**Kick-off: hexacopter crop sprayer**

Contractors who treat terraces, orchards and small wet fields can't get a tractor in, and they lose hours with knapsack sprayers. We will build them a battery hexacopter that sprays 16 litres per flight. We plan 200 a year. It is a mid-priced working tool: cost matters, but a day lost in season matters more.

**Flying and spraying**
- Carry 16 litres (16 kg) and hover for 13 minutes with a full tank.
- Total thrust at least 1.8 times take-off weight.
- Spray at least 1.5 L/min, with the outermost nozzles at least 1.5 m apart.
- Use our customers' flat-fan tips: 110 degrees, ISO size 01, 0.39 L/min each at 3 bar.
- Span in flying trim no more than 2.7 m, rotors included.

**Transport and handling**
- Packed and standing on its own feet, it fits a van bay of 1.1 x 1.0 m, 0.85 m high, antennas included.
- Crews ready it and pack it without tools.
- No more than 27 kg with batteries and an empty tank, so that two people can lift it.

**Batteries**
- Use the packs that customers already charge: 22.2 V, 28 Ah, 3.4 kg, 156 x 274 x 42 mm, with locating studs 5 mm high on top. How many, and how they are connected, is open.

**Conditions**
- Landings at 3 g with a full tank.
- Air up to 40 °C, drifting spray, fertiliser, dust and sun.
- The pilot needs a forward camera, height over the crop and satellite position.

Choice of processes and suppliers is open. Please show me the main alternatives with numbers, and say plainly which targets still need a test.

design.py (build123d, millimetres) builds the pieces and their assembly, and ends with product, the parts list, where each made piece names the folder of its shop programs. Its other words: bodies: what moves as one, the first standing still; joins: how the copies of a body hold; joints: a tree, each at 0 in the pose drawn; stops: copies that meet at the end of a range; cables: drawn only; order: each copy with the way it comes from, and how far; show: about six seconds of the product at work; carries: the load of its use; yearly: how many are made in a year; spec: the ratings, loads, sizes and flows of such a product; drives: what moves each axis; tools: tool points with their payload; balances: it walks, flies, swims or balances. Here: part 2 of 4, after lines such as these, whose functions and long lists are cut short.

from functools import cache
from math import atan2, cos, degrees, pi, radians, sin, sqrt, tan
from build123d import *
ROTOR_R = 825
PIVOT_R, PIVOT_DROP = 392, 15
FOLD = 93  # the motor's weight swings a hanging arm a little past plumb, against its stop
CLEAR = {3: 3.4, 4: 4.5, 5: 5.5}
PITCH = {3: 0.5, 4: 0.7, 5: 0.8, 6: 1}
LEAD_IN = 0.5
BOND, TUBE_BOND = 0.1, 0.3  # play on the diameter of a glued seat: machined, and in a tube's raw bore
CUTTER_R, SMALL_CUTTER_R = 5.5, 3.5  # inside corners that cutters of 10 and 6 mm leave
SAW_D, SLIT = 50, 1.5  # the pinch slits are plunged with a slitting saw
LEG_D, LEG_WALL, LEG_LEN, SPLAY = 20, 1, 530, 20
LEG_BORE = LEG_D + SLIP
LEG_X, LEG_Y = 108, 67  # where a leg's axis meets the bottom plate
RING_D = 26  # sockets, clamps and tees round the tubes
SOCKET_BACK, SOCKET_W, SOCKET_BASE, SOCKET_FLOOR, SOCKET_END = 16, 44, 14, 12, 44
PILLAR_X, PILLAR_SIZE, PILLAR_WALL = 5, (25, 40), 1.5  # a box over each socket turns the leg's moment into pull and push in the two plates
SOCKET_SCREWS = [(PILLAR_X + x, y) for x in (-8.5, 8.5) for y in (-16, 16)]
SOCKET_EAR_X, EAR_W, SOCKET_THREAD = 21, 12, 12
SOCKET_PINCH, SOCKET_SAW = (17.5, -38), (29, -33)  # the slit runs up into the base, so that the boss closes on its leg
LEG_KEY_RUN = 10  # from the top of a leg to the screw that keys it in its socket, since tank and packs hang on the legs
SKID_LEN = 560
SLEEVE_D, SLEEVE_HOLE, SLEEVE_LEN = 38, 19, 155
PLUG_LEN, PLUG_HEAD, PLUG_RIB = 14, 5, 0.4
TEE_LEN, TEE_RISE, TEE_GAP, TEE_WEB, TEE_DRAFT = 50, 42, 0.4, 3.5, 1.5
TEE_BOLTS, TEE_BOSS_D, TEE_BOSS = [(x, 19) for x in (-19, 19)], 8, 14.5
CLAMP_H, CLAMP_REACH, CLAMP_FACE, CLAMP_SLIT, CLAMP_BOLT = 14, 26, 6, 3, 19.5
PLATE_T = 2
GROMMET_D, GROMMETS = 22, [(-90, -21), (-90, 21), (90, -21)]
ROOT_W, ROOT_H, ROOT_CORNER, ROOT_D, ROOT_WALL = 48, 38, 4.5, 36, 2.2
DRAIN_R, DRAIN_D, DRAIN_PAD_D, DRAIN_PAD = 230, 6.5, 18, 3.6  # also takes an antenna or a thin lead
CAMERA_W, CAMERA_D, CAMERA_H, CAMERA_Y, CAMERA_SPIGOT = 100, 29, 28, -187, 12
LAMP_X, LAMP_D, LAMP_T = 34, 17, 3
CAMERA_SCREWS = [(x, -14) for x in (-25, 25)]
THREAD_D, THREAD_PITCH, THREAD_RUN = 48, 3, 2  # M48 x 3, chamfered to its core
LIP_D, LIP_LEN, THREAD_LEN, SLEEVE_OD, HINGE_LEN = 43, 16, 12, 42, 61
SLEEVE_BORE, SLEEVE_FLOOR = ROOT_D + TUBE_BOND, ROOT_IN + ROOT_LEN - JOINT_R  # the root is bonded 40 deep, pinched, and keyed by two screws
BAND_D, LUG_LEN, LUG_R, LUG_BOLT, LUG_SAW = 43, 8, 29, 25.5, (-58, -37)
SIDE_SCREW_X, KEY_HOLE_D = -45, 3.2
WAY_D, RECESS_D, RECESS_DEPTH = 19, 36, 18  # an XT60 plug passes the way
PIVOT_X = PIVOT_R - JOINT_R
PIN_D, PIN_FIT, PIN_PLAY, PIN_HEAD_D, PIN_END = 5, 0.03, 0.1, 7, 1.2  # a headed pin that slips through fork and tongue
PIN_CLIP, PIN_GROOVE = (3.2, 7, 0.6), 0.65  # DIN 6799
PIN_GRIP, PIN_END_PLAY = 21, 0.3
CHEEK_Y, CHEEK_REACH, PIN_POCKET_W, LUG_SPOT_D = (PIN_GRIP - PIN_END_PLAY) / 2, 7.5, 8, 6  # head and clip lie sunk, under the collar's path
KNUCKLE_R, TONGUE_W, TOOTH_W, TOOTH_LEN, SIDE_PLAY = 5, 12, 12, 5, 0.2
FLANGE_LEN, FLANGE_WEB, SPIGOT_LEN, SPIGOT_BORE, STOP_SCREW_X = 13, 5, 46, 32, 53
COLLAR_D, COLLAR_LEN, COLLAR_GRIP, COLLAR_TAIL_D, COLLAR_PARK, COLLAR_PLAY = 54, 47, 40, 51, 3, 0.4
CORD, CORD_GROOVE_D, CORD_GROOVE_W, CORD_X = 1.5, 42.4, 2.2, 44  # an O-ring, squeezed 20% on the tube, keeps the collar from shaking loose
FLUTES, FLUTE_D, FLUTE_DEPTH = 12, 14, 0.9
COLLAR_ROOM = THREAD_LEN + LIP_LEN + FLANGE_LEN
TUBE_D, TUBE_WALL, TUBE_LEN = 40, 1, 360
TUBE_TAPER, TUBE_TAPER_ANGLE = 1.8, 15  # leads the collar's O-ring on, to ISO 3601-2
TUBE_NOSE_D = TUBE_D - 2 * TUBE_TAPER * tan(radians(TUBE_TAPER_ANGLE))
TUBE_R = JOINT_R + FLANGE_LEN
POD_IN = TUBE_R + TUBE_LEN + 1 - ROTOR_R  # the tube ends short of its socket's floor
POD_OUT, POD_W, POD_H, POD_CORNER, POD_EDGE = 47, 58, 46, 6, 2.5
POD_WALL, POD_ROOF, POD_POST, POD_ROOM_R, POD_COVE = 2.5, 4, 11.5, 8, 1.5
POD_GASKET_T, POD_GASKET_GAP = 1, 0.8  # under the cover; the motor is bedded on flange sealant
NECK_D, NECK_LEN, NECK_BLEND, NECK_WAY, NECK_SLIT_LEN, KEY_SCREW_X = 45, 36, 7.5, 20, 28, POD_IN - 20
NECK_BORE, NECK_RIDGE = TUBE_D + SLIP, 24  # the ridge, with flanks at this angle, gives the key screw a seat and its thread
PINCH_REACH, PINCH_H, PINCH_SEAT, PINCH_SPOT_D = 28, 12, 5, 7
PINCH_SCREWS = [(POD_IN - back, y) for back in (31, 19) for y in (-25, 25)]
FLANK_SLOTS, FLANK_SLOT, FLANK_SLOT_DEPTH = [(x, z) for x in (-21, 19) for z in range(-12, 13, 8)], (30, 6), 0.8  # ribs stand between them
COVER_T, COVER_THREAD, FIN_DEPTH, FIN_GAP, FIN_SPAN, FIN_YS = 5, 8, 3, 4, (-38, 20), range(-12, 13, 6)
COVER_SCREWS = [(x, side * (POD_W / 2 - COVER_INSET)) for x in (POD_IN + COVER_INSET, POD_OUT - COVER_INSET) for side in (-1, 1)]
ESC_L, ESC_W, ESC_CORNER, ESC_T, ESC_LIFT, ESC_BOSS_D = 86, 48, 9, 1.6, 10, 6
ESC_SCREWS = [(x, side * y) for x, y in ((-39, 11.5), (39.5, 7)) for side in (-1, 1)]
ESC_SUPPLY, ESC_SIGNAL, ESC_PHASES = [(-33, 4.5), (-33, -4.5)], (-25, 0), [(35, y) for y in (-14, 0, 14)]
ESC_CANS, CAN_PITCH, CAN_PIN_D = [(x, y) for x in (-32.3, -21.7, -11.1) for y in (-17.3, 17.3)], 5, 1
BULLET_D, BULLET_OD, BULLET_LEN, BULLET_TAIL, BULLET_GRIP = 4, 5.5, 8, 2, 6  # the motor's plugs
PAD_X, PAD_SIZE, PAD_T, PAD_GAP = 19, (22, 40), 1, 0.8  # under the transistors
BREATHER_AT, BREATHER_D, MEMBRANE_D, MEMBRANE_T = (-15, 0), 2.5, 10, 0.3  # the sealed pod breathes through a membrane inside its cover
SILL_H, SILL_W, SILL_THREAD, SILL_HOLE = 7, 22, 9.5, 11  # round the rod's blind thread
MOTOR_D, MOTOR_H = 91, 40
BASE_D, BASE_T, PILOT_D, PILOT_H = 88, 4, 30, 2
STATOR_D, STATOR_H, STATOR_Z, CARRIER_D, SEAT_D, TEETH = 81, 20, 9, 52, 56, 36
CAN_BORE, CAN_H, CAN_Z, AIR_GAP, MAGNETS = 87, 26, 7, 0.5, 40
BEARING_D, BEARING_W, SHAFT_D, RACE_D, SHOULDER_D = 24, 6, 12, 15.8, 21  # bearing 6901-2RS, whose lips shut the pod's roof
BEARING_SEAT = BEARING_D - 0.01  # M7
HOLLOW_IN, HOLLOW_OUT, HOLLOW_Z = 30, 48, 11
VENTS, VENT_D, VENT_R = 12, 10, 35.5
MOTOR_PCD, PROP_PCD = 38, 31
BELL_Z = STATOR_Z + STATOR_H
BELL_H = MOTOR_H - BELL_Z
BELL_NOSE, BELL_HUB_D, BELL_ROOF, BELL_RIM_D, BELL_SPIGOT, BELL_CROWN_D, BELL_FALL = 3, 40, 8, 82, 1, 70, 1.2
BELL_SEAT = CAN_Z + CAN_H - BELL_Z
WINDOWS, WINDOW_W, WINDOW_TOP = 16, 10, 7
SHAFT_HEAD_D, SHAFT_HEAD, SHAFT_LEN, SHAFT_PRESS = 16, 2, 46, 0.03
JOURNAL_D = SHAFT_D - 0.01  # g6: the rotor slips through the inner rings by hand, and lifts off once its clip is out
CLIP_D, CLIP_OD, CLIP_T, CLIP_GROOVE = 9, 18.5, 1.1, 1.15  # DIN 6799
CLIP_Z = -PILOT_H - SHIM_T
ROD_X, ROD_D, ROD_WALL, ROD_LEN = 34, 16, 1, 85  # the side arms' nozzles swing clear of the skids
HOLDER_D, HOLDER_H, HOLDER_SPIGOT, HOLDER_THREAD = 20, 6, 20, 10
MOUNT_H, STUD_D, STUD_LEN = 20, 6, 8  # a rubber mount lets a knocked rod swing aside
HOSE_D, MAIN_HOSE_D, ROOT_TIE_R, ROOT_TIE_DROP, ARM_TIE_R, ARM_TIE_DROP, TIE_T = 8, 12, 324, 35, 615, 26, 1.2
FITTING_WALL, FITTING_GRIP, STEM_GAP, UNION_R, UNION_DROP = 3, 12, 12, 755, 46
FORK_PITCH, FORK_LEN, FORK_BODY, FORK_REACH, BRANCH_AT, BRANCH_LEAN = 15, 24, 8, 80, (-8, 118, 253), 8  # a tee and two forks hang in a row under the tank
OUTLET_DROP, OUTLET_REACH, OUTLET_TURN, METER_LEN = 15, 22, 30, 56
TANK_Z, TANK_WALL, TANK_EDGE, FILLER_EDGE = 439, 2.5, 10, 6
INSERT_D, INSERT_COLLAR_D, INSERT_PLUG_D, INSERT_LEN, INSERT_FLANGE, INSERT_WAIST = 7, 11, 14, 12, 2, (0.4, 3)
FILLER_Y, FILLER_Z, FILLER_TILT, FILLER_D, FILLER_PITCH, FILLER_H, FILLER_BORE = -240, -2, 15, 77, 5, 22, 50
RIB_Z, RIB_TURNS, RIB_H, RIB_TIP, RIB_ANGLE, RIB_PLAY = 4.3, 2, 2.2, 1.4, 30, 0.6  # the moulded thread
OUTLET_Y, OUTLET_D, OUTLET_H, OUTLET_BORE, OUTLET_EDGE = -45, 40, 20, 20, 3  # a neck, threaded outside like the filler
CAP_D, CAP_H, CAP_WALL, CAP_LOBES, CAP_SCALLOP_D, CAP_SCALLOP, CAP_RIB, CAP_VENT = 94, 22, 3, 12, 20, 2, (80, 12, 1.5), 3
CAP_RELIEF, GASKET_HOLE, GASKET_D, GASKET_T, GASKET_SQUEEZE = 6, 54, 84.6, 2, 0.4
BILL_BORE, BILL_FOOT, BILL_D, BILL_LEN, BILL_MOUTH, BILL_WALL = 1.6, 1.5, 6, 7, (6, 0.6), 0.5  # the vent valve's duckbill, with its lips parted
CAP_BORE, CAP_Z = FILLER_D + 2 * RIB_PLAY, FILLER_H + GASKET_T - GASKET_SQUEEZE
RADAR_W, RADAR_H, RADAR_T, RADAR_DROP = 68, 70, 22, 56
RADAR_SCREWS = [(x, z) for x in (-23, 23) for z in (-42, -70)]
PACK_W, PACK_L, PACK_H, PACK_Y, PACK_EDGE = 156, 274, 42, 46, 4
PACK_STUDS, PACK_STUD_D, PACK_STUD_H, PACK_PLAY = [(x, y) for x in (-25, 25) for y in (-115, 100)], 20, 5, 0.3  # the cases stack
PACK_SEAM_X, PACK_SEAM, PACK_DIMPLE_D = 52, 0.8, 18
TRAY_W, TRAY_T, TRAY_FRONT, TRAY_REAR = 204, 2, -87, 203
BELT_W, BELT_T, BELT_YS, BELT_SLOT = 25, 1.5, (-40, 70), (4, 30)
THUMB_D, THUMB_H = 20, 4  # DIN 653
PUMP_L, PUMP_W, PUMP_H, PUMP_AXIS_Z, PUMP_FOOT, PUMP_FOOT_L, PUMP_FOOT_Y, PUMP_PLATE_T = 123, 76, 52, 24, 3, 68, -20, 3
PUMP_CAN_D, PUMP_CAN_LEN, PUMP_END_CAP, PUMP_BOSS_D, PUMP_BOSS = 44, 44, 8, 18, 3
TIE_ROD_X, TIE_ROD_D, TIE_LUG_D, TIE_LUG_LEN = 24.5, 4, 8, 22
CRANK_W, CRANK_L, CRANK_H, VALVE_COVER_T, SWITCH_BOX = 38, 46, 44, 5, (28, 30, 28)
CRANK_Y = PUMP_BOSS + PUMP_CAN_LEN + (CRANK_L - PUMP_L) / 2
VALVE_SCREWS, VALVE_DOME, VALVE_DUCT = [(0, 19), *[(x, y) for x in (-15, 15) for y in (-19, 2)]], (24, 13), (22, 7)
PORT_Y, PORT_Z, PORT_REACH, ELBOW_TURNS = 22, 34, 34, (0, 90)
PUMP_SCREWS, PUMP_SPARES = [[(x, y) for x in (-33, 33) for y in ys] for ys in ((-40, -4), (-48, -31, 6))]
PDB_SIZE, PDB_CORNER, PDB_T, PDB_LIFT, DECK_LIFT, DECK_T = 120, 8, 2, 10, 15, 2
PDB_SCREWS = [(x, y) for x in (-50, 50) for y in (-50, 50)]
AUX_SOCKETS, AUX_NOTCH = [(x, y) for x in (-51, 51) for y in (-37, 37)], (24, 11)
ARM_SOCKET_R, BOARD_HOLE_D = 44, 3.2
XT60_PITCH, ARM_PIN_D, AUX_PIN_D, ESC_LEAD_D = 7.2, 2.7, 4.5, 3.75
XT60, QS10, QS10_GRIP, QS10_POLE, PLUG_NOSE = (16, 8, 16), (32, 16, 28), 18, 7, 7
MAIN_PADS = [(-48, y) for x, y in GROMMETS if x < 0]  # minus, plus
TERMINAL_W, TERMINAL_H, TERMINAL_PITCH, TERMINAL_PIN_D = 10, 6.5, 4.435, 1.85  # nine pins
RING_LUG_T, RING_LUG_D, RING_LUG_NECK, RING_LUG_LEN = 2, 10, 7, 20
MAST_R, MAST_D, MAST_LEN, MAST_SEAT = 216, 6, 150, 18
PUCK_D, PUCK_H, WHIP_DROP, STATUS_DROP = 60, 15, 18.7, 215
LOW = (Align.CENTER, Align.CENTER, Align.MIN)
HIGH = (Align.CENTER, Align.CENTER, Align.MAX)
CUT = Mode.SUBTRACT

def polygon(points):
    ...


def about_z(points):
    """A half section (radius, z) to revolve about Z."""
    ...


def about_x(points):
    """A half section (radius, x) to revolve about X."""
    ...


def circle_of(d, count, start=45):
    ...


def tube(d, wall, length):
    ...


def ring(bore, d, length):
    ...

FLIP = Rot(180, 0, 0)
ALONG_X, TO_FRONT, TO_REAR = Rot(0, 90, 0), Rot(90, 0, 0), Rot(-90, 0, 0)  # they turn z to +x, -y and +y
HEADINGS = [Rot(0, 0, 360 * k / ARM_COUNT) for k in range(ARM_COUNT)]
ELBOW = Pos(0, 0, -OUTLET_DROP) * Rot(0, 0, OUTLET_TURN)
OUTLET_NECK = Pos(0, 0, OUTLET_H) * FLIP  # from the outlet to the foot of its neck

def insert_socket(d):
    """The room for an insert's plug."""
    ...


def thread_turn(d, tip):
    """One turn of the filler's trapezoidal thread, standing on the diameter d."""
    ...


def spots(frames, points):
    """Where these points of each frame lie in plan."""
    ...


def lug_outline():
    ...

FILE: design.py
def make_root_hinge():
    """The fixed half: a sleeve on the root, the thread for the collar, and a lip with the fork, whose floor stops the hanging arm."""
    shoulder, core = -LIP_LEN - THREAD_LEN, THREAD_D / 2 - THREAD_RUN
    with BuildPart() as half:
        revolve(about_x([(WAY_D / 2, 0), (LIP_D / 2 - LEAD_IN, 0), (LIP_D / 2, -LEAD_IN), (LIP_D / 2, -LIP_LEN), (core, -LIP_LEN),
                         (THREAD_D / 2, -LIP_LEN - THREAD_RUN), (THREAD_D / 2, shoulder), (SLEEVE_OD / 2, shoulder), (SLEEVE_OD / 2, -HINGE_LEN),
                         (SLEEVE_BORE / 2 + LEAD_IN, -HINGE_LEN), (SLEEVE_BORE / 2, LEAD_IN - HINGE_LEN), (SLEEVE_BORE / 2, SLEEVE_FLOOR), (WAY_D / 2, SLEEVE_FLOOR)]), Axis.X)
        with BuildSketch(Plane.YZ.offset(-HINGE_LEN)):
            add(lug_outline())
            Circle(SLEEVE_OD / 2 - 1, mode=CUT)
        extrude(amount=LUG_LEN)
        with BuildSketch(Plane.YZ) as recess:
            Circle(RECESS_D / 2)
            with Locations((0, KNUCKLE_R - PIVOT_DROP)):
                Rectangle(LIP_D, LIP_D, align=(Align.CENTER, Align.MAX), mode=CUT)
            fillet(recess.vertices().group_by(Axis.Y)[0], 3.5)
        extrude(amount=-RECESS_DEPTH, mode=CUT)
        with Locations((0, 0, KNUCKLE_R - PIVOT_DROP)):
            Box(2 * (-PIVOT_X - CHEEK_REACH), LIP_D, LIP_D, align=HIGH, mode=CUT)
        with Locations(Pos(PIVOT_X, 0, -PIVOT_DROP) * Rot(0, FOLD, 0) * Pos(0, 0, -KNUCKLE_R)):
            Box(4 * KNUCKLE_R, TONGUE_W, LIP_D, align=LOW, mode=CUT)
        Box(2 * (TOOTH_LEN + LEAD_IN), TOOTH_W, LIP_D, align=LOW, mode=CUT)
        for side in (1, -1):
            with BuildSketch(Plane.XZ.offset(side * CHEEK_Y)):
                SlotCenterPoint((PIVOT_X, -LIP_D / 2), (PIVOT_X, -PIVOT_DROP), PIN_POCKET_W)
            extrude(amount=side * LIP_D / 2, mode=CUT)
        with Locations(Pos(PIVOT_X, 0, -PIVOT_DROP) * TO_REAR):
            Hole((PIN_D + PIN_FIT) / 2)
        with Locations(Pos(SIDE_SCREW_X, 0, 0) * TO_REAR):
            Hole(3 / 2)
        with Locations(Pos(LUG_LEN / 2 - HINGE_LEN, 0, -LUG_BOLT) * TO_REAR):
            Hole(3 / 2)
            Cylinder(CLEAR[3] / 2, EAR_W, align=LOW, mode=CUT)
            with Locations((0, 0, EAR_W / 2)):
                Cylinder(LUG_SPOT_D / 2, EAR_W, align=LOW, mode=CUT)
        with Locations(Pos(LUG_SAW[0], 0, LUG_SAW[1]) * TO_REAR):
            Cylinder(SAW_D / 2, SLIT, mode=CUT)
    return half.part


def make_arm_hinge():
    """The moving half: tongue and tooth on a flange, whose thread parks the collar, and a spigot for the tube."""
    end, core, spigot = FLANGE_LEN + SPIGOT_LEN, THREAD_D / 2 - THREAD_RUN, (TUBE_D - TUBE_BOND) / 2 - TUBE_WALL
    with BuildPart() as half:
        revolve(about_x([(WAY_D / 2, 0), (core, 0), (THREAD_D / 2, THREAD_RUN), (THREAD_D / 2, FLANGE_LEN - THREAD_RUN), (core, FLANGE_LEN), (spigot, FLANGE_LEN),
                         (spigot, end - LEAD_IN), (spigot - LEAD_IN, end), (SPIGOT_BORE / 2, end), (SPIGOT_BORE / 2, FLANGE_WEB), (WAY_D / 2, FLANGE_WEB)]), Axis.X)
        with BuildSketch(Plane.XZ) as tongue:
            with Locations((0, -PIVOT_DROP)):
                Rectangle(KNUCKLE_R - SIDE_PLAY - PIVOT_X, 2 * KNUCKLE_R, align=(Align.MAX, Align.CENTER))
            fillet(tongue.vertices().group_by(Axis.X)[0], KNUCKLE_R - SIDE_PLAY)
        extrude(amount=(TONGUE_W - SIDE_PLAY) / 2, both=True)
        with BuildSketch(Plane.YZ):
            Circle(LIP_D / 2)
            with Locations((0, RECESS_D / 2)):
                Rectangle(TOOTH_W - SIDE_PLAY, LIP_D, align=(Align.CENTER, Align.MIN), mode=Mode.INTERSECT)
        extrude(amount=-TOOTH_LEN)
        with Locations(Pos(PIVOT_X, 0, -PIVOT_DROP) * TO_REAR):
            Hole((PIN_D + PIN_PLAY) / 2)
        with Locations((STOP_SCREW_X, 0, 0)):
            Hole(3 / 2)
    return half.part


def make_lock_collar():
    """A union nut: thread at the front, then a relief, then the lip that pulls on the moving half's flange."""
    rim, tail, relief, lip = COLLAR_D / 2, COLLAR_TAIL_D / 2, (THREAD_D + COLLAR_PLAY) / 2, (TUBE_D + COLLAR_PLAY) / 2
    with BuildPart() as collar:
        revolve(about_x([(THREAD_D / 2, 0), (rim - 1, 0), (rim, 1), (rim, COLLAR_GRIP - (rim - tail)), (tail, COLLAR_GRIP), (tail, COLLAR_LEN - 2), (tail - 2, COLLAR_LEN),
                         (lip, COLLAR_LEN), (lip, COLLAR_ROOM), (relief, COLLAR_ROOM), (relief, THREAD_LEN), (THREAD_D / 2, THREAD_LEN)]), Axis.X)
        with Locations(Pos(CORD_X, 0, 0) * ALONG_X):
            Cylinder(CORD_GROOVE_D / 2, CORD_GROOVE_W, mode=CUT)
        with BuildSketch(Plane.YZ):
            with PolarLocations(rim - FLUTE_DEPTH + FLUTE_D / 2, FLUTES):
                Circle(FLUTE_D / 2)
        extrude(amount=COLLAR_LEN, mode=CUT)
    return collar.part


# ================================================================ tubes
TUBE_HOLES = [(STOP_SCREW_X - FLANGE_LEN, 1), (STOP_SCREW_X - FLANGE_LEN, -1), (ROTOR_R + KEY_SCREW_X - TUBE_R, 1)]  # along, top or bottom
SKID_HOLES = [Pos(LEG_D / 2, 0, SKID_LEN / 2 + y) * ALONG_X for y in (-LEG_Y, LEG_Y)]
LEG_KEY = Pos(-LEG_D / 2, 0, LEG_KEY_RUN) * ALONG_X * FLIP


def make_arm_tube():
    with BuildPart() as arm:
        with BuildSketch(Plane.YZ):
            Circle(TUBE_D / 2)
            Circle(TUBE_D / 2 - TUBE_WALL, mode=CUT)
        extrude(amount=TUBE_LEN)
        for end, start in ((0, TUBE_TAPER), (TUBE_LEN, TUBE_LEN - TUBE_TAPER)):
            revolve(about_x([(TUBE_NOSE_D / 2, end), (TUBE_D / 2, end), (TUBE_D / 2, start)]), Axis.X, mode=CUT)
        with Locations(*[(x, 0, side * TUBE_D / 2) for x, side in TUBE_HOLES]):
            Hole(KEY_HOLE_D / 2, 5)
    return arm.part


def make_leg():
    with BuildPart() as leg:
        add(tube(LEG_D, LEG_WALL, LEG_LEN))
        with Locations(LEG_KEY):
            Hole(KEY_HOLE_D / 2, 5)
    return leg.part


def make_skid():
    with BuildPart() as skid:
        add(tube(LEG_D, LEG_WALL, SKID_LEN))
        with Locations(*SKID_HOLES):
            Hole(CLEAR[3] / 2)
    return skid.part


def make_drop_rod():
    return tube(ROD_D, ROD_WALL, ROD_LEN)


def make_mast():
    return tube(MAST_D, ROD_WALL, MAST_LEN)


# ================================================================ pod
def pod_outline(inset=0, heel=0, nose=POD_CORNER):
    x0, x1, y = POD_IN + inset, POD_OUT - inset, POD_W / 2 - inset
    side = [(x0, heel - y), (x0 + heel, -y), (x1 - nose, -y), (x1, nose - y)][0 if heel else 1:]
    return polygon(side + [(x, -y) for x, y in side[::-1]])


def pod_room():
    with BuildSketch() as room:
        add(pod_outline(POD_WALL, POD_POST, POD_POST))
        fillet(room.vertices(), POD_ROOM_R)
    return room.sketch


def neck_outline(stock):
    with BuildSketch() as neck:
        Circle(NECK_D / 2)
        Rectangle(2 * PINCH_REACH, PINCH_H)
        fillet([v for v in neck.vertices() if abs(v.X) < PINCH_REACH - 1], NECK_BLEND)
        y, z = NECK_D / 2 * sin(radians(NECK_RIDGE)), NECK_D / 2 * cos(radians(NECK_RIDGE))
        with Locations((0, z)):
            Trapezoid(2 * y, POD_H / 2 + stock - z, NECK_RIDGE, align=(Align.CENTER, Align.MIN))
    return neck.sketch


def pod_casting(stock=0):
    """A box for the speed controller, open below, with ribbed flanks and a neck; stock lies on both faces and in both bores."""
    top, mouth = POD_H / 2, POD_IN - NECK_LEN
    with BuildPart() as room:
        extrude(Pos(0, 0, top - POD_ROOF) * pod_room(), -POD_H)
        fillet(room.edges().group_by(Axis.Z)[-1], POD_COVE)
    with BuildPart() as casting:
        extrude(pod_outline(), top + stock, both=True)
        with BuildSketch(Plane.YZ) as across:
            Rectangle(POD_W, POD_H + 2 * stock)
            chamfer(across.vertices().group_by(Axis.Y)[-1], POD_EDGE + stock)
        extrude(amount=-POD_IN, both=True, mode=Mode.INTERSECT)
        extrude(Plane.YZ.offset(mouth) * neck_outline(stock), NECK_LEN)
        with Locations(Pos(mouth, 0, 0) * ALONG_X):
            Cylinder(NECK_BORE / 2 - stock, NECK_LEN - stock, align=LOW, mode=CUT)
            Cylinder(NECK_WAY / 2, NECK_LEN + POD_WALL + 1, align=LOW, mode=CUT)
        add(room.part, mode=CUT)
        Hole((PILOT_D + BOND) / 2 - stock)
        with Locations((VENT_R, 0)):
            Hole(VENT_D / 2)
        for side in (1, -1):
            with BuildSketch(Plane.XZ.offset(side * POD_W / 2)):
                with Locations(*FLANK_SLOTS):
                    SlotCenterToCenter(*FLANK_SLOT)
            extrude(amount=FLANK_SLOT_DEPTH, both=True, mode=CUT)
    return casting.part


def make_motor_pod():
    """The casting, machined; four screws draw its slit neck onto the tube."""
    top, mouth = POD_H / 2, POD_IN - NECK_LEN
    with BuildPart() as pod:
        add(pod_casting())
        with Locations((KEY_SCREW_X, 0, top)):
            Hole(3 / 2, 5)
        with Locations(Pos(mouth, 0, 0) * ALONG_X):
            Cone(NECK_BORE / 2 + LEAD_IN, NECK_BORE / 2, LEAD_IN, align=LOW, mode=CUT)
        with Locations((mouth, 0, 0)):
            Box(2 * NECK_SLIT_LEN, 2 * POD_W, SLIT, mode=CUT)
        with Locations(*PINCH_SCREWS):
            Hole(3 / 2)
            Cylinder(CLEAR[3] / 2, top, align=LOW, mode=CUT)
            with Locations((0, 0, PINCH_SEAT)):
                Cylinder(PINCH_SPOT_D / 2, top, align=LOW, mode=CUT)
        with Locations(*[(x, y, -top) for x, y in COVER_SCREWS]):
            Hole(3 / 2, COVER_THREAD)
            Hole((3 - PITCH[3]) / 2, COVER_THREAD + 2)
        with Locations(*circle_of(MOTOR_PCD, 4)):
            Hole(CLEAR[4] / 2)
    return pod.part


def make_pod_cover():
    """The controller's heat sink, with blind threads only; its origin lies on the gasket's seat."""
    with BuildPart() as cover:
        extrude(pod_outline(), -COVER_T)
        with Locations(*ESC_SCREWS):
            Cylinder(ESC_BOSS_D / 2, ESC_LIFT, align=LOW)
        with Locations((PAD_X, 0)):
            Box(*PAD_SIZE, ESC_LIFT - PAD_GAP, align=LOW)
        sill = [(PAD_X + PAD_SIZE[0] / 2, PAD_SIZE[1] / 2), (ESC_L / 2, SILL_W / 2)]
        extrude(polygon(sill + [(x, -y) for x, y in sill[::-1]]), SILL_H)
        with Locations(Pos(ROD_X, 0, -COVER_T) * FLIP):
            Hole(STUD_D / 2, SILL_THREAD)
            Hole((STUD_D - PITCH[STUD_D]) / 2, SILL_HOLE)
        with BuildSketch(Plane.XY.offset(-COVER_T)):
            with Locations(*[(sum(FIN_SPAN) / 2, y) for y in FIN_YS]):
                SlotCenterToCenter(FIN_SPAN[1] - FIN_SPAN[0], FIN_GAP)
        extrude(amount=FIN_DEPTH, mode=CUT)
        with Locations(*[(x, y, ESC_LIFT) for x, y in ESC_SCREWS]):
            Hole(3 / 2, COVER_THREAD)
            Hole((3 - PITCH[3]) / 2, COVER_THREAD + 2)
        with Locations(*COVER_SCREWS):
            Hole(CLEAR[3] / 2)
        with Locations(BREATHER_AT):
            Hole(BREATHER_D / 2)
    return cover.part


def make_pod_gasket():
    with BuildPart() as gasket:
        with BuildSketch():
            add(pod_outline())
            add(pod_room(), mode=CUT)
            with Locations(*COVER_SCREWS):
                Circle(CLEAR[3] / 2, mode=CUT)
        extrude(amount=POD_GASKET_T)
    return gasket.part


def make_rod_holder():
    spigot, tail = (ROD_D - TUBE_BOND) / 2 - ROD_WALL, -HOLDER_H - HOLDER_SPIGOT
    with BuildPart() as holder:
        revolve(about_z([(0, 0), (HOLDER_D / 2, 0), (HOLDER_D / 2, -HOLDER_H), (spigot, -HOLDER_H), (spigot, tail + LEAD_IN), (spigot - LEAD_IN, tail), (0, tail)]))
        Hole(STUD_D / 2, HOLDER_THREAD)
        Hole((STUD_D - PITCH[STUD_D]) / 2, HOLDER_THREAD + 3)
    return holder.part


def board(length, width, corner, thickness, holes):
    """holes: the places of each diameter"""
    with BuildPart() as laminate:
        with BuildSketch() as plan:
            Rectangle(length, width)
            chamfer(plan.vertices(), corner)
        extrude(amount=thickness)
        for d, places in holes.items():
            with Locations(*places):
                Hole(d / 2)
    return laminate.part


def make_speed_controller():
    pins = [(x + side * CAN_PITCH / 2, y) for x, y in ESC_CANS for side in (1, -1)]
    return board(ESC_L, ESC_W, ESC_CORNER, ESC_T, {BOARD_HOLE_D: ESC_SCREWS, ESC_LEAD_D: ESC_SUPPLY + ESC_PHASES, CAN_PIN_D: pins})


def make_distribution_board():
    upright = spots([Pos(x, y) for x, y in AUX_SOCKETS], [(side * XT60_PITCH / 2, 0) for side in (1, -1)])
    lying = spots(HEADINGS, [(ARM_SOCKET_R, side * XT60_PITCH / 2) for side in (1, -1)])
    pins = [(x + i * TERMINAL_PITCH, y + j * TERMINAL_PITCH) for x, y in MAIN_PADS for i in (-1, 0, 1) for j in (-1, 0, 1)]
    return board(PDB_SIZE, PDB_SIZE, PDB_CORNER, PDB_T, {BOARD_HOLE_D: PDB_SCREWS, TERMINAL_PIN_D: pins, AUX_PIN_D: upright, ARM_PIN_D: lying})


# ================================================================ motor
def make_motor_base():
    seat, lower, upper = BEARING_SEAT / 2, BEARING_W - PILOT_H, BELL_Z - BEARING_W
    with BuildPart() as base:
        revolve(about_z([(seat + LEAD_IN, -PILOT_H), (PILOT_D / 2 - LEAD_IN, -PILOT_H), (PILOT_D / 2, LEAD_IN - PILOT_H), (PILOT_D / 2, 0), (BASE_D / 2, 0), (BASE_D / 2, BASE_T),
                         (SEAT_D / 2, BASE_T), (SEAT_D / 2, STATOR_Z), (CARRIER_D / 2, STATOR_Z), (CARRIER_D / 2, BELL_Z - LEAD_IN), (CARRIER_D / 2 - LEAD_IN, BELL_Z),
                         (seat + LEAD_IN, BELL_Z), (seat, BELL_Z - LEAD_IN), (seat, upper), (SHOULDER_D / 2, upper), (SHOULDER_D / 2, lower), (seat, lower), (seat, LEAD_IN - PILOT_H)]))
        with BuildSketch(Plane.XY.offset(HOLLOW_Z)):
            Circle(HOLLOW_OUT / 2)
            Circle(HOLLOW_IN / 2, mode=CUT)
        extrude(amount=BELL_Z, mode=CUT)
        with PolarLocations(VENT_R, VENTS):
            Hole(VENT_D / 2)
        with Locations(*circle_of(MOTOR_PCD, 4)):
            Hole(4 / 2)
    return base.part


def make_motor_bell():
    """Its nose stands on the upper bearing; the windows under its rim throw out the cooling air."""
    bore, spigot = SHAFT_D / 2, (CAN_BORE - BOND) / 2
    with BuildPart() as bell:
        revolve(about_z([(bore, 0), (RACE_D / 2, 0), (RACE_D / 2, BELL_NOSE), (BELL_HUB_D / 2, BELL_NOSE), (BELL_HUB_D / 2, BELL_ROOF), (BELL_RIM_D / 2, BELL_ROOF),
                         (BELL_RIM_D / 2, BELL_SPIGOT), (spigot - LEAD_IN, BELL_SPIGOT), (spigot, BELL_SPIGOT + LEAD_IN), (spigot, BELL_SEAT), (MOTOR_D / 2, BELL_SEAT),
                         (MOTOR_D / 2, BELL_H - BELL_FALL), (BELL_CROWN_D / 2, BELL_H), (bore + LEAD_IN, BELL_H), (bore, BELL_H - LEAD_IN)]))
        with PolarLocations(MOTOR_D / 2, WINDOWS):
            Box(MOTOR_D - BELL_CROWN_D, WINDOW_W, WINDOW_TOP, align=LOW, mode=CUT)
        with Locations(*circle_of(PROP_PCD, 4)):
            Hole(4 / 2)
    return bell.part


def make_motor_shaft():
    """Its origin lies under the head, which also centres the propeller hub."""
    journal, tight, head, groove = JOURNAL_D / 2, (SHAFT_D + SHAFT_PRESS) / 2, SHAFT_HEAD_D / 2, CLIP_Z - MOTOR_H
    with BuildPart() as shaft:
        revolve(about_z([(0, SHAFT_HEAD), (head - LEAD_IN, SHAFT_HEAD), (head, SHAFT_HEAD - LEAD_IN), (head, 0), (tight, 0), (tight, -BELL_H), (journal, -BELL_H), (journal, groove),
                         (CLIP_D / 2, groove), (CLIP_D / 2, groove - CLIP_GROOVE), (journal, groove - CLIP_GROOVE), (journal, LEAD_IN - SHAFT_LEN), (journal - LEAD_IN, -SHAFT_LEN), (0, -SHAFT_LEN)]))
    return shaft.part


# ================================================================ landing gear
SOCKET_TOP = Rot(0, SPLAY, 0)
SOCKET_KEY = Pos(-RING_D / 2, 0, -SOCKET_FLOOR - LEG_KEY_RUN) * ALONG_X * FLIP


def boss_outline():
    with BuildSketch() as boss:
        Circle(RING_D / 2)
        Rectangle(SOCKET_EAR_X, EAR_W, align=(Align.MIN, Align.CENTER))
        fillet([v for v in boss.vertices() if 0 < v.X < RING_D / 2], CUTTER_R)
    return boss.sketch


def make_leg_socket():
    """Drawn along its leg; the face under the body is cut at the legs' splay."""
    with BuildPart() as socket:
        with Locations(((SOCKET_EAR_X - SOCKET_BACK) / 2, 0)):
            Box(SOCKET_EAR_X + SOCKET_BACK, SOCKET_W, 2 * SOCKET_BASE)
        fillet(socket.edges().filter_by(Axis.Z), 3)
        split(bisect_by=Plane(SOCKET_TOP), keep=Keep.BOTTOM)
        extrude(Pos(0, 0, -SOCKET_END) * boss_outline(), SOCKET_END - SOCKET_BASE)
        with Locations((0, 0, -SOCKET_END)):
            Cylinder(LEG_BORE / 2, SOCKET_END - SOCKET_FLOOR, align=LOW, mode=CUT)
            Cone(LEG_BORE / 2 + LEAD_IN, LEG_BORE / 2, LEAD_IN, align=LOW, mode=CUT)
        with Locations(*[SOCKET_TOP * Pos(x, y) for x, y in SOCKET_SCREWS]):
            Hole(4 / 2, SOCKET_THREAD)
            Hole((4 - PITCH[4]) / 2, SOCKET_THREAD + 2)
        with Locations(Pos(SOCKET_PINCH[0], 0, SOCKET_PINCH[1]) * TO_REAR):
            Hole(3 / 2)
            Cylinder(CLEAR[3] / 2, EAR_W, align=LOW, mode=CUT)
        with Locations(Pos(SOCKET_SAW[0], 0, SOCKET_SAW[1]) * TO_REAR):
            Cylinder(SAW_D / 2, SLIT, mode=CUT)
        with Locations(SOCKET_KEY):
            Hole(3 / 2, 5)
    return socket.part

def make_leg_pillar():
    with BuildPart() as pillar:
        with BuildSketch():
            RectangleRounded(*PILLAR_SIZE, PILLAR_WALL)
            Rectangle(*[side - 2 * PILLAR_WALL for side in PILLAR_SIZE], mode=CUT)
        extrude(amount=ROOT_H)
    return pillar.part


def clamp_outline():
    with BuildSketch() as plan:
        Circle(RING_D / 2)
        with Locations((-RING_D / 2, 0)):
            Rectangle(RING_D / 2 + CLAMP_FACE, CLAMP_REACH, align=(Align.MIN, Align.MIN))
        fillet([v for v in plan.vertices() if 1 < v.Y < RING_D / 2], SMALL_CUTTER_R)
        fillet(plan.vertices().group_by(Axis.Y)[-1], 2)
    return plan.sketch


def make_leg_clamp():
    """One screw both closes it on the leg and holds its flat back on the tank or the pump plate."""
    with BuildPart() as clamp:
        with BuildSketch():
            add(clamp_outline())
            Circle(LEG_BORE / 2, mode=CUT)
            Rectangle(CLAMP_SLIT, 2 * CLAMP_REACH, align=(Align.CENTER, Align.MIN), mode=CUT)
        extrude(amount=CLAMP_H / 2, both=True)
        with Locations(Pos(0, CLAMP_BOLT, 0) * ALONG_X):
            Hole(CLEAR[5] / 2)
    return clamp.part


def tee_barrels(d, length, rise):
    """The skid's barrel along X and the leg's along Y."""
    with BuildPart() as barrels:
        Cylinder(d / 2, length, rotation=(0, 90, 0))
        Cylinder(d / 2, rise, rotation=(-90, 0, 0), align=LOW)
    return barrels.part


def make_tee_half():
    lean = RING_D / 2 * tan(radians(TEE_DRAFT))
    with BuildPart() as half:
        add(tee_barrels(RING_D, 2 * TEE_LEN, 2 * TEE_RISE))
        with BuildSketch() as web:
            Rectangle(TEE_LEN + 2, TEE_RISE - 4, align=(Align.CENTER, Align.MIN))
            chamfer(web.vertices().group_by(Axis.Y)[-1], 14)
        extrude(amount=TEE_GAP + TEE_WEB, taper=2 * TEE_DRAFT)
        loft([Pos(0, 0, z) * polygon([(-TEE_LEN / 2 + k, -RING_D), (TEE_LEN / 2 - k, -RING_D), (TEE_LEN / 2 - k, TEE_RISE - k), (-TEE_LEN / 2 + k, TEE_RISE - k)])
              for z, k in ((TEE_GAP, 0), (RING_D, 2 * lean))], ruled=True, mode=Mode.INTERSECT)
        with BuildSketch(Plane.XY.offset(LEG_D / 2)):
            Circle(TEE_BOSS_D / 2)
        extrude(amount=TEE_BOSS - LEG_D / 2, taper=2 * TEE_DRAFT)
        add(tee_barrels(LEG_D, 2 * TEE_LEN, 2 * TEE_RISE), mode=CUT)
        with Locations((0, 0), *TEE_BOLTS):
            Hole(CLEAR[3] / 2)
    return half.part


def make_skid_sleeve():
    return ring(SLEEVE_HOLE, SLEEVE_D, SLEEVE_LEN)


# ================================================================ standard parts
@cache
def cap_screw(d, length):
    """ISO 4762"""
    head, key = {3: (5.5, 2.5), 4: (7, 3), 5: (8.5, 4)}[d]
    with BuildPart() as screw:
        revolve(about_z([(0, -length), (0.38 * d, -length), (d / 2, 0.12 * d - length), (d / 2, 0), (head / 2, 0), (head / 2, 0.9 * d), (0.45 * head, d), (0, d)]))
        with BuildSketch(Plane.XY.offset(d)):
            RegularPolygon(key / 2, 6, major_radius=False)
        extrude(amount=-0.55 * d, mode=CUT)
    return screw.part


@cache
def button_screw(d, length):
    """ISO 7380"""
    rim, high, key = 0.95 * d, 0.55 * d, {3: 2, 4: 2.5, 5: 3}[d]
    with BuildPart() as screw:
        with BuildSketch(Plane.XZ):
            with BuildLine():
                Polyline((0.45 * rim, high), (0, high), (0, -length), (0.38 * d, -length), (d / 2, 0.12 * d - length), (d / 2, 0), (rim, 0), (rim, 0.15 * high))
                ThreePointArc((rim, 0.15 * high), (0.75 * rim, 0.68 * high), (0.45 * rim, high))
            make_face()
        revolve()
        with BuildSketch(Plane.XY.offset(high)):
            RegularPolygon(key / 2, 6, major_radius=False)
        extrude(amount=-0.65 * high, mode=CUT)
    return screw.part


def thumb_screw(d, length):
    """DIN 653"""
    with BuildPart() as screw:
        revolve(about_z([(0, -length), (0.38 * d, -length), (d / 2, 0.12 * d - length), (d / 2, 0), (THUMB_D / 2, 0), (THUMB_D / 2, THUMB_H - LEAD_IN), (THUMB_D / 2 - LEAD_IN, THUMB_H), (0, THUMB_H)]))
        with PolarLocations(THUMB_D / 2, 36):
            Cylinder(0.4, THUMB_H, align=LOW, mode=CUT)
    return screw.part


def o_ring(bore, cord):
    with BuildPart() as seal:
        Torus((bore + cord) / 2, cord / 2)
    return seal.part


@cache
def lock_nut(d):
    """ISO 10511"""
    flats, hexagon, high = {3: (5.5, 2.4, 4), 4: (7, 3.2, 5), 5: (8, 4.7, 6.2)}[d]
    with BuildPart() as nut:
        with BuildSketch():
            RegularPolygon(flats / 2, 6, major_radius=False)
        extrude(amount=hexagon)
        with Locations((0, 0, hexagon)):
            Cone(0.47 * flats, 0.4 * flats, high - hexagon, align=LOW)
        Hole(d / 2)
    return nut.part


def clevis_pin():
    """Its origin lies in the middle of its grip."""
    r, groove, half = PIN_D / 2, PIN_CLIP[0] / 2, PIN_GRIP / 2
    tip = -half - PIN_GROOVE - PIN_END
    return turned([(0, half + PIN_END), (PIN_HEAD_D / 2, half + PIN_END), (PIN_HEAD_D / 2, half), (r, half), (r, -half), (groove, -half),
                   (groove, tip + PIN_END), (r, tip + PIN_END), (r, tip + LEAD_IN), (r - LEAD_IN, tip), (0, tip)])


def e_clip(groove, outside, thickness):
    """DIN 6799"""
    with BuildPart() as clip:
        with BuildSketch():
            Circle(outside / 2)
            Circle(groove / 2, mode=CUT)
            add(polygon([(0, -groove / 3), (outside, -groove), (outside, groove), (0, groove / 3)]), mode=CUT)
        extrude(amount=thickness)
    return clip.part


def standoff(length, stud=0):
    """Hexagonal, M3: tapped through, or with a stud below."""
    with BuildPart() as pillar:
        with BuildSketch():
            RegularPolygon(5.5 / 2, 6, major_radius=False)
        extrude(amount=length)
        with Locations((0, 0, length)):
            Hole(3 / 2, 7 if stud else length)
        if stud:
            Cylinder(3 / 2, stud, align=HIGH)
    return pillar.part


def turned(points):
    with BuildPart() as part:
        revolve(about_z(points))
    return part.part


def tank_insert(d, collar):
    """Knurled and waisted outside, M5 inside; its collar stands proud of the wall and takes the screw's load."""
    with BuildPart() as insert:
        Cylinder(d / 2, INSERT_LEN, align=HIGH)
        add(Pos(0, 0, -(INSERT_LEN + INSERT_WAIST[1]) / 2) * ring(d - 2 * INSERT_WAIST[0], d, INSERT_WAIST[1]), mode=CUT)
        Cylinder(collar / 2, INSERT_FLANGE, align=LOW)
        Hole(5 / 2)
    return insert.part


def weld_plug(d, insert):
    """Moulded round its insert, and closed behind it."""
    with BuildPart() as plug:
        add(insert_socket(d))
        add(insert, mode=CUT)
        Hole(5 / 2, INSERT_LEN)
    return plug.part


def rubber_mount():
    r, stud = HOLDER_D / 2, STUD_D / 2
    half = [(0, -STUD_LEN), (stud - LEAD_IN, -STUD_LEN), (stud, LEAD_IN - STUD_LEN), (stud, 0), (r, 0)]
    return turned(half + [(x, MOUNT_H - z) for x, z in half[::-1]])


def bullet_socket():
    tail = (ESC_LEAD_D - BOND) / 2
    return turned([(0, -BULLET_TAIL), (tail, -BULLET_TAIL), (tail, 0), (BULLET_OD / 2, 0), (BULLET_OD / 2, BULLET_LEN), (BULLET_D / 2, BULLET_LEN), (BULLET_D / 2, LEAD_IN), (0, LEAD_IN)])


def bullet_plug():
    return turned([(0, -PLUG_NOSE), (BULLET_D / 2 - LEAD_IN, -PLUG_NOSE), (BULLET_D / 2, LEAD_IN - PLUG_NOSE), (BULLET_D / 2, 0), (BULLET_OD / 2, 0), (BULLET_OD / 2, BULLET_GRIP), (0, BULLET_GRIP)])


def grommet(bundle):
    """Slit to each of its holes, so that it closes round leads whose plugs have passed the plate."""
    r = GROMMET_D / 2
    with BuildPart() as seal:
        revolve(about_z([(0, -1.5), (r + 2.5, -1.5), (r + 2.5, 0), (r, 0), (r, PLATE_T), (r + 2.5, PLATE_T), (r + 2.5, PLATE_T + 1.5), (0, PLATE_T + 1.5)]))
        for x, y, lead_d in bundle:
            with Locations((x, y)):
                Hole(lead_d / 2)
    return seal.part


def lead_grip(d, wall, bundle):
    """A ribbed rubber plug for a hole in a wall, which grips each lead of a bundle; it is slit, and goes on after their plugs have passed."""
    with BuildPart() as grip:
        revolve(about_z([(0, -2), (d / 2 + 1.5, -2), (d / 2 + 1.5, 0), (d / 2, 0), (d / 2, wall - 2), (d / 2 + PLUG_RIB, wall - 2), (d / 2, wall), (0, wall)]))
        for x, y, lead_d in bundle:
            with Locations((x, y)):
                Hole(lead_d / 2)
    return grip.part


def vent_valve():
    """Buttoned into the filler cap: it lets air in as the tank empties."""
    stem, bore, top = CAP_VENT / 2, BILL_BORE / 2, CAP_WALL + CAP_RIB[2]
    with BuildPart() as valve:
        revolve(about_z([(bore, -BILL_FOOT), (5, -BILL_FOOT), (5, 0), (stem, 0), (stem, top), (stem + 0.6, top), (stem, top + 0.8), (bore, top + 0.8)]))
        for d, wall, mode in ((BILL_D, BILL_WALL, Mode.ADD), (BILL_BORE, 0, CUT)):
            with BuildSketch(Plane.XY.offset(-BILL_FOOT)):
                Circle(d / 2)
            with BuildSketch(Plane.XY.offset(-BILL_LEN)):
                Ellipse(*[side / 2 + wall for side in BILL_MOUTH])
            loft(mode=mode)
    return valve.part


def vent_membrane():
    with BuildPart() as patch:
        Cylinder(MEMBRANE_D / 2, MEMBRANE_T, align=LOW)
    return patch.part


def skid_plug():
    bore = LEG_D / 2 - LEG_WALL
    with BuildPart() as plug:
        Cylinder(SLEEVE_D / 2 - 0.5, PLUG_HEAD, align=LOW)
        fillet(plug.edges().sort_by(Axis.Z)[-1], PLUG_HEAD - 0.5)
        Cylinder(bore, PLUG_LEN, align=HIGH)
        with Locations(*[(0, 0, 4 * k - PLUG_LEN) for k in range(3)]):
            Cone(bore, bore + PLUG_RIB, 3, align=LOW)
    return plug.part


# ================================================================ bought units
def stator():
    """The laminated star with a coil on each tooth."""
    with BuildPart() as wound:
        with BuildSketch():
            Circle(STATOR_D / 2)
            Circle(STATOR_D / 2 - 1.2, mode=CUT)
            with PolarLocations(STATOR_D / 2, TEETH, 180 / TEETH):
                Rectangle(4, 1.6, mode=CUT)
            Circle(SEAT_D / 2 + 1.5)
            Circle((CARRIER_D + BOND / 2) / 2, mode=CUT)
        extrude(amount=STATOR_H)
        with BuildSketch(*[Plane(Rot(0, 0, 360 * k / TEETH) * Pos(SEAT_D / 2 + 1, 0, STATOR_H / 2) * ALONG_X) for k in range(TEETH)]):
            SlotOverall(STATOR_H + 6, 4.6)
        extrude(amount=(STATOR_D - SEAT_D) / 2 - 2)
    return wound.part


def magnet_ring():
    """The steel can with its magnets."""
    with BuildPart() as can:
        with BuildSketch(Plane.XY.offset(STATOR_Z - CAN_Z)):
            Circle(CAN_BORE / 2 + 1)
            Circle(STATOR_D / 2 + AIR_GAP, mode=CUT)
            with PolarLocations(CAN_BORE / 2, MAGNETS):
                Rectangle(8, 1.2, mode=CUT)
        extrude(amount=STATOR_H)
        add(ring(CAN_BORE, MOTOR_D, CAN_H))
    return can.part


def case(width, length, height, sockets=()):
    """A module's housing; sockets: (x, y) of each row of plug cavities in its end faces."""
    with BuildPart() as housing:
        with BuildSketch():
            RectangleRounded(width, length, 3)
        extrude(amount=height)
        chamfer(housing.edges().group_by(Axis.Z)[-1], 1)
        with Locations(*[(x, y, height / 2) for x, y in sockets]):
            Box(6, 4, 4, mode=CUT)
    return housing.part


def pad(width, length, thickness):
    with BuildPart() as sheet:
        Box(width, length, thickness, align=LOW)
    return sheet.part


def power_socket(width, thick, length):
    """The keyed body of an XT connector, mouth toward +z."""
    with BuildPart() as body:
        with BuildSketch() as plan:
            Rectangle(width, thick)
            chamfer(plan.vertices().group_by(Axis.X)[-1], thick / 3)
        extrude(amount=length)
        with Locations((-1, 0, length)):
            Box(width - 4, thick - 2, 2 * PLUG_NOSE, mode=CUT)
    return body.part


def power_plug(width, thick, length):
    """Its mate: the nose points to -z."""
    with BuildPart() as body:
        with BuildSketch() as plan:
            Rectangle(width, thick)
            chamfer(plan.vertices().group_by(Axis.X)[-1], thick / 3)
        extrude(amount=length)
        with Locations((-1, 0)):
            Box(width - 4, thick - 2, PLUG_NOSE, align=HIGH)
    return body.part


def main_terminal():
    with BuildPart() as block:
        Box(TERMINAL_W, TERMINAL_W, TERMINAL_H, align=LOW)
        with Locations((0, 0, TERMINAL_H)):
            Hole(5 / 2, TERMINAL_H)
    return block.part


def ring_lug():
    """Crimped on a main lead, which leaves along -x."""
    with BuildPart() as lug:
        with BuildSketch():
            Circle(RING_LUG_D / 2)
            Rectangle(RING_LUG_NECK, RING_LUG_D - 1, align=(Align.MAX, Align.CENTER))
            Circle(CLEAR[5] / 2, mode=CUT)
        extrude(amount=RING_LUG_T)
        with Locations(Pos(-RING_LUG_NECK, 0, RING_LUG_T / 2) * ALONG_X):
            Cylinder(RING_LUG_D / 2, RING_LUG_LEN - RING_LUG_NECK, align=HIGH)
    return lug.part


def battery_pack():
    """Its studs enter the pack above, so that the latches behind the lower one hold both."""
    with BuildPart() as pack:
        Box(PACK_W, PACK_L, PACK_H, align=LOW)
        fillet(pack.edges().filter_by(Axis.Y) + pack.edges().group_by(Axis.Y)[0], PACK_EDGE)
        with Locations(*PACK_STUDS):
            Hole(PACK_STUD_D / 2 + PACK_PLAY, PACK_STUD_H + PACK_PLAY)
            with Locations((0, 0, PACK_H)):
                Cylinder(PACK_STUD_D / 2, PACK_STUD_H, align=LOW)
        chamfer(pack.edges().group_by(Axis.Z)[-1], LEAD_IN)
        with BuildSketch(Plane.XZ.offset(-PACK_L / 2)):
            with Locations((0, PACK_H / 2)):
                RectangleRounded(76, 28, 3)
            with Locations((22, PACK_H / 2)):
                Circle(6, mode=CUT)
            with Locations(*[(x, PACK_H / 2) for x in (5, -6, -17, -28)]):
                Circle(2, mode=CUT)
            with Locations((PACK_SEAM_X, PACK_H / 2)):
                Rectangle(PACK_SEAM, PACK_H)
        extrude(amount=1, mode=CUT)
        with Locations(*[Pos(0, PACK_L / 2, z) * TO_REAR for z in (0, PACK_H)]):
            Hole(PACK_DIMPLE_D / 2, 3)
    return pack.part


def pack_handle():
    """The webbing loop by which the packs are pulled out."""
    with BuildPart() as loop:
        with BuildSketch():
            with BuildLine():
                for y in (0, BELT_T):
                    ThreePointArc((20 - PACK_W / 2, y), (0, y + 14), (PACK_W / 2 - 20, y))
                for side in (1, -1):
                    Polyline(*[(side * (PACK_W / 2 - x), y) for x, y in ((20, 0), (PACK_EDGE, 0), (PACK_EDGE, BELT_T), (20, BELT_T))])
            make_face()
        extrude(amount=18, dir=(0, 0, 1))
    return loop.part


def battery_strap():
    with BuildPart() as strap:
        with BuildSketch(Plane.XZ) as loop:
            with Locations((0, -TRAY_T)):
                Rectangle(PACK_W, 2 * PACK_H + TRAY_T, align=(Align.CENTER, Align.MIN))
            fillet(loop.vertices().group_by(Axis.Y)[-1], PACK_EDGE)
            inside = loop.face()
            offset(amount=BELT_T)
            add(inside, mode=CUT)
        extrude(amount=BELT_W / 2, both=True)
    return strap.part


def camera():
    """Its origin lies under its back; the spigot carries its leads."""
    middle = Pos(0, 0, CAMERA_H / 2) * TO_FRONT
    with BuildPart() as unit:
        with BuildSketch(Plane(middle)):
            RectangleRounded(CAMERA_W, CAMERA_H, 12)
        extrude(amount=CAMERA_D)
        chamfer(unit.edges().group_by(Axis.Y)[0], 2)
        with Locations(Pos(0, -CAMERA_D, CAMERA_H) * Rot(35, 0, 0)):
            Box(42, 20, 7, mode=CUT)
        with Locations(middle):
            Cylinder(CAMERA_SPIGOT / 2 - SIDE_PLAY, 8, align=HIGH)
            with Locations((LAMP_X, 0, CAMERA_D), (-LAMP_X, 0, CAMERA_D)):
                Hole(LAMP_D / 2, LAMP_T)
            with Locations((0, -2, CAMERA_D)):
                Cylinder(8, 4, align=LOW)
                with Locations((0, 0, 4)):
                    Hole(4, 1.5)
        with Locations(*CAMERA_SCREWS):
            Hole(3 / 2, 8)
    return unit.part


def radar():
    """Its origin lies on its back; it looks along -y."""
    with BuildPart() as unit:
        with BuildSketch(Plane.XZ):
            RectangleRounded(RADAR_W, RADAR_H, 6)
        extrude(amount=RADAR_T)
        fillet(unit.edges().group_by(Axis.Y)[0], 2)
        with Locations((0, -RADAR_T / 2, -RADAR_H / 2)):
            Cone(3, 7, 14, align=HIGH)
        with Locations(*[Pos(x, 0, z + RADAR_DROP) * TO_REAR for x, z in RADAR_SCREWS]):
            Hole(3 / 2, 8)
    return unit.part


def satellite_antenna():
    r = PUCK_D / 2
    with BuildPart() as puck:
        with BuildSketch(Plane.XZ) as half:
            add(polygon([(0, 0), (MAST_D / 2 + BOND / 2, 0), (MAST_D / 2 + BOND / 2, -10), (5, -10), (8, 0), (r - 4, 0), (r, 5), (r - 3, 10), (r - 10, 11), (r - 12, PUCK_H), (0, PUCK_H)]))
            fillet([v for v in half.vertices() if v.X > 10], 2.5)
        revolve()
    return puck.part


def whip_antenna():
    """Its barbed foot buttons into the root."""
    return turned([(0, 6), (2.5, 6), (DRAIN_D / 2 + 0.6, 3.3), (DRAIN_D / 2, 3.3), (DRAIN_D / 2, 0), (4.5, 0), (4.5, -14), (3.5, -16), (4, -24), (4, -96), (2.5, -100), (0, -100)])


def status_lamp():
    with BuildPart() as lamp:
        Box(18, 12, 32, align=HIGH)
        fillet(lamp.edges(), 4)
        Cone(4, 2.5, 8, align=LOW)
    return lamp.part


PUMP_AXIS = Pos(0, CRANK_Y - CRANK_L / 2, PUMP_AXIS_Z) * TO_REAR  # from the motor into the crank case
PUMP_PORTS = [Pos(0, PORT_Y, PORT_Z) * Rot(0, turn, 0) for turn in (90, -90)]  # suction, delivery
VALVE_COVER = Pos(0, CRANK_Y, CRANK_H + VALVE_COVER_T - 1)
PUMP_HEADS = [*[VALVE_COVER * Pos(x, y) for x, y in VALVE_SCREWS], PUMP_AXIS * Pos(0, 0, CRANK_L + SWITCH_BOX[2] + 1)]


def pump_case():
    """On a foot: the round motor between two tie rods, the crank case with its valve cover and ports, and the pressure switch."""
    with BuildPart() as pump:
        with Locations(PUMP_AXIS):
            Cylinder(PUMP_CAN_D / 2, PUMP_CAN_LEN, align=HIGH)
        fillet(pump.edges().sort_by(Axis.Y)[0], 2)
        end = PUMP_AXIS * Pos(0, 0, -PUMP_CAN_LEN)
        add(end * Pos(0, 0, PUMP_END_CAP) * ring(PUMP_CAN_D - 1.5, PUMP_CAN_D, 1), mode=CUT)
        with Locations(end):
            Cone(PUMP_BOSS_D / 2 - 1, PUMP_BOSS_D / 2, PUMP_BOSS, align=HIGH)
        for start, length in ((end * Pos(0, 0, 2.5), 5), (PUMP_AXIS, TIE_LUG_LEN)):
            with BuildSketch(Plane(start)):
                SlotCenterToCenter(2 * TIE_ROD_X, TIE_LUG_D)
            extrude(amount=length)
        with Locations(*[end * Pos(side * TIE_ROD_X, 0) for side in (1, -1)]):
            Cylinder(TIE_ROD_D / 2, PUMP_CAN_LEN + TIE_LUG_LEN + 3, align=LOW)

        with BuildSketch(Plane(Pos(0, PUMP_FOOT_Y))):
            RectangleRounded(PUMP_W, PUMP_FOOT_L, 4)
        extrude(amount=PUMP_FOOT)
        for z, height, inset in ((PUMP_FOOT, CRANK_H - PUMP_FOOT, 0), (CRANK_H, 1, 1), (CRANK_H + 1, VALVE_COVER_T - 1, 0)):
            with BuildSketch(Plane(Pos(0, CRANK_Y, z))):
                RectangleRounded(CRANK_W - 2 * inset, CRANK_L - 2 * inset, 4 - inset)
            extrude(amount=height)
        with BuildSketch(Plane(VALVE_COVER)):
            RectangleRounded(CRANK_W - 2, CRANK_L - 2, 3)
        extrude(amount=1, mode=CUT)
        add([VALVE_COVER * Pos(0, -10) * blister(*VALVE_DOME, PUMP_H - VALVE_COVER.position.Z),
             *[VALVE_COVER * Pos(side * 7, 5) * Rot(0, 0, 90 - side * 14) * blister(*VALVE_DUCT, 3) for side in (1, -1)]])

        with BuildSketch(Plane(PUMP_AXIS).offset(CRANK_L)):
            RectangleRounded(*SWITCH_BOX[:2], 3)
        extrude(amount=SWITCH_BOX[2])
        fillet(pump.edges().group_by(Axis.Y)[-1], 2)
        with Locations(PUMP_HEADS[-1]):
            Cylinder(4, 1, align=HIGH)
        add([port * push_mouth(MAIN_HOSE_D, PORT_REACH) for port in PUMP_PORTS])
        with Locations(*[port * Pos(0, 0, PORT_REACH) for port in PUMP_PORTS]):
            Hole(MAIN_HOSE_D / 2, FITTING_GRIP)
            Hole(MAIN_HOSE_D / 3, PORT_REACH)

        add(PUMP_AXIS * turned([(0, -44), (3.02, -44), (3.02, -38), (16, -38), (16, -4), (3.02, -4), (3.02, 4), (12, 4), (12, 24), (0, 24)]), mode=CUT)
        with Locations(*PUMP_HEADS):
            Hole(3 / 2, 6)
        with Locations(*PUMP_SCREWS, *PUMP_SPARES):
            Hole(CLEAR[4] / 2, PUMP_FOOT)
    return pump.part


def blister(length, width, height):
    with BuildPart() as swelling:
        with BuildSketch():
            SlotOverall(length, width)
        extrude(amount=height)
        fillet(swelling.edges().group_by(Axis.Z)[-1], height - 0.5)
    return swelling.part


def pump_rotor():
    """Rotor, shaft and the eccentric that works the diaphragm."""
    with BuildPart() as rotor:
        revolve(about_z([(0, -43.9), (3, -43.9), (3, -37.9), (15.5, -37.9), (15.5, -4.1), (3, -4.1), (3, 20), (0, 20)]))
        with Locations((2, 0, 14)):
            Cylinder(8, 8)
    return rotor.part


def filler_cap():
    """Its origin lies on the gasket's seat; the skirt is threaded like the tank's neck."""
    with BuildPart() as cap:
        rim, bore, mouth, run = CAP_D / 2, CAP_BORE / 2, CAP_WALL - CAP_H, RIB_H + RIB_PLAY
        revolve(about_z([(0, 0), (bore + run, 0), (bore + run, -CAP_RELIEF), (bore, -CAP_RELIEF - run), (bore, mouth + run),
                         (bore + run, mouth), (rim, mouth), (rim, CAP_WALL - 3), (rim - 3, CAP_WALL), (0, CAP_WALL)]))
        with Locations(*[(0, 0, RIB_Z - CAP_Z + k * FILLER_PITCH) for k in range(-1, RIB_TURNS + 2)]):
            add(thread_turn(CAP_BORE, RIB_TIP + RIB_PLAY), mode=CUT)
        with PolarLocations(rim - CAP_SCALLOP + CAP_SCALLOP_D / 2, CAP_LOBES):
            Hole(CAP_SCALLOP_D / 2)
        with BuildSketch(Plane.XY.offset(CAP_WALL)) as cross:
            Rectangle(*CAP_RIB[:2])
            Rectangle(*CAP_RIB[:2], rotation=90)
            fillet(cross.vertices(), 3.5)
        extrude(amount=CAP_RIB[2])
        Hole(CAP_VENT / 2)
    return cap.part


def tank_outlet():
    """A screw cap that holds the gasket in, with strainer and elbow; its origin lies on the end of the tank's neck."""
    seat, bore, mouth = GASKET_SQUEEZE - GASKET_T, OUTLET_D / 2 + RIB_PLAY, OUTLET_H - TANK_WALL
    rim, floor = bore + RIB_H + CAP_WALL, seat - CAP_WALL
    with BuildPart() as outlet:
        revolve(about_z([(0, 30), (6, 30), (8, seat), (bore, seat), (bore, mouth), (rim, mouth), (rim, floor), (10, floor), (10, -OUTLET_DROP - 10), (0, -OUTLET_DROP - 10)]))
        for k in range(-1, RIB_TURNS + 1):
            add(OUTLET_NECK * Pos(0, 0, RIB_Z + k * FILLER_PITCH) * thread_turn(2 * bore, RIB_TIP + RIB_PLAY), mode=CUT)
        with PolarLocations(rim + 1.5, CAP_LOBES):
            Hole(2.5)
        with Locations(ELBOW * ALONG_X):
            Cylinder(9, OUTLET_REACH, align=HIGH)
            Cylinder(MAIN_HOSE_D / 2, OUTLET_REACH, align=HIGH, mode=CUT)
        with Locations((0, 0, 28)):
            Cylinder(4.5, 30 + OUTLET_DROP, align=HIGH, mode=CUT)
        with Locations(*[Pos(0, 0, 14.5) * Rot(0, 0, turn) for turn in (0, 60, 120)]):
            Box(OUTLET_BORE, 1, 24, mode=CUT)
    return outlet.part


def flow_meter():
    """Its stem plugs into the outlet; the liquid leaves along -x."""
    with BuildPart() as meter:
        with Locations((-METER_LEN / 2, 0, 0)):
            Cylinder(18, 24)
        chamfer(meter.edges().filter_by(GeomType.CIRCLE), 2)
        with Locations(ALONG_X):
            Cylinder(9, METER_LEN, align=HIGH)
            Cylinder(MAIN_HOSE_D / 2, 12, align=LOW)
            Hole(4.5)
        with Locations(Pos(-METER_LEN, 0, 0) * ALONG_X):
            Hole(MAIN_HOSE_D / 2, 10)
    return meter.part


def push_mouth(d, length):
    """The barrel and release collar of a push-in mouth for a hose of diameter d."""
    r, waist = d / 2 + FITTING_WALL, d / 2 + 1
    return turned([(0, 0), (r - 1, 0), (r - 1, length - 14), (r, length - 13), (r, length - 4), (waist, length - 4), (waist, length - 2), (r, length - 2), (r, length), (0, length)])


def push_way(d, length):
    return turned([(0, 0), (d / 3, 0), (d / 3, length - FITTING_GRIP), (d / 2, length - FITTING_GRIP), (d / 2, length), (0, length)])


def push_fit(d, ways, stem=False):
    """A push-in fitting with a mouth along each of these turns; its stem, if any, points to -z."""
    with BuildPart() as fitting:
        Box(*[d + 2 * FITTING_WALL - 1] * 3)
        fillet(fitting.edges(), d / 4)
        add([way * push_mouth(d, d + FITTING_GRIP) for way in ways])
        if stem:
            Cylinder(d / 2, STEM_GAP + FITTING_GRIP, align=HIGH)
            Cylinder(d / 3, STEM_GAP + FITTING_GRIP, align=HIGH, mode=CUT)
        Box(*[d - 1] * 3, mode=CUT)
        add([way * push_way(d, d + FITTING_GRIP) for way in ways], mode=CUT)
    return fitting.part


def hose_fork():
    """A push-in Y: the main hose enters from -z, and two small ones leave side by side."""
    branches = [Pos(side * FORK_PITCH / 2, 0) for side in (1, -1)]
    with BuildPart() as fork:
        with BuildSketch(Plane.XY.offset(-FORK_BODY)):
            SlotCenterToCenter(1, MAIN_HOSE_D + 2 * FITTING_WALL)
        with BuildSketch(Plane.XY, Plane.XY.offset(FORK_BODY)):
            SlotCenterToCenter(FORK_PITCH, FORK_PITCH)
        loft(ruled=True)
        add([FLIP * push_mouth(MAIN_HOSE_D, FORK_LEN), *[branch * push_mouth(HOSE_D, FORK_LEN) for branch in branches]])
        Box(FORK_PITCH + HOSE_D - 1, HOSE_D + 1, 5, mode=CUT)
        add([FLIP * push_way(MAIN_HOSE_D, FORK_LEN), *[branch * push_way(HOSE_D, FORK_LEN) for branch in branches]], mode=CUT)
    return fork.part
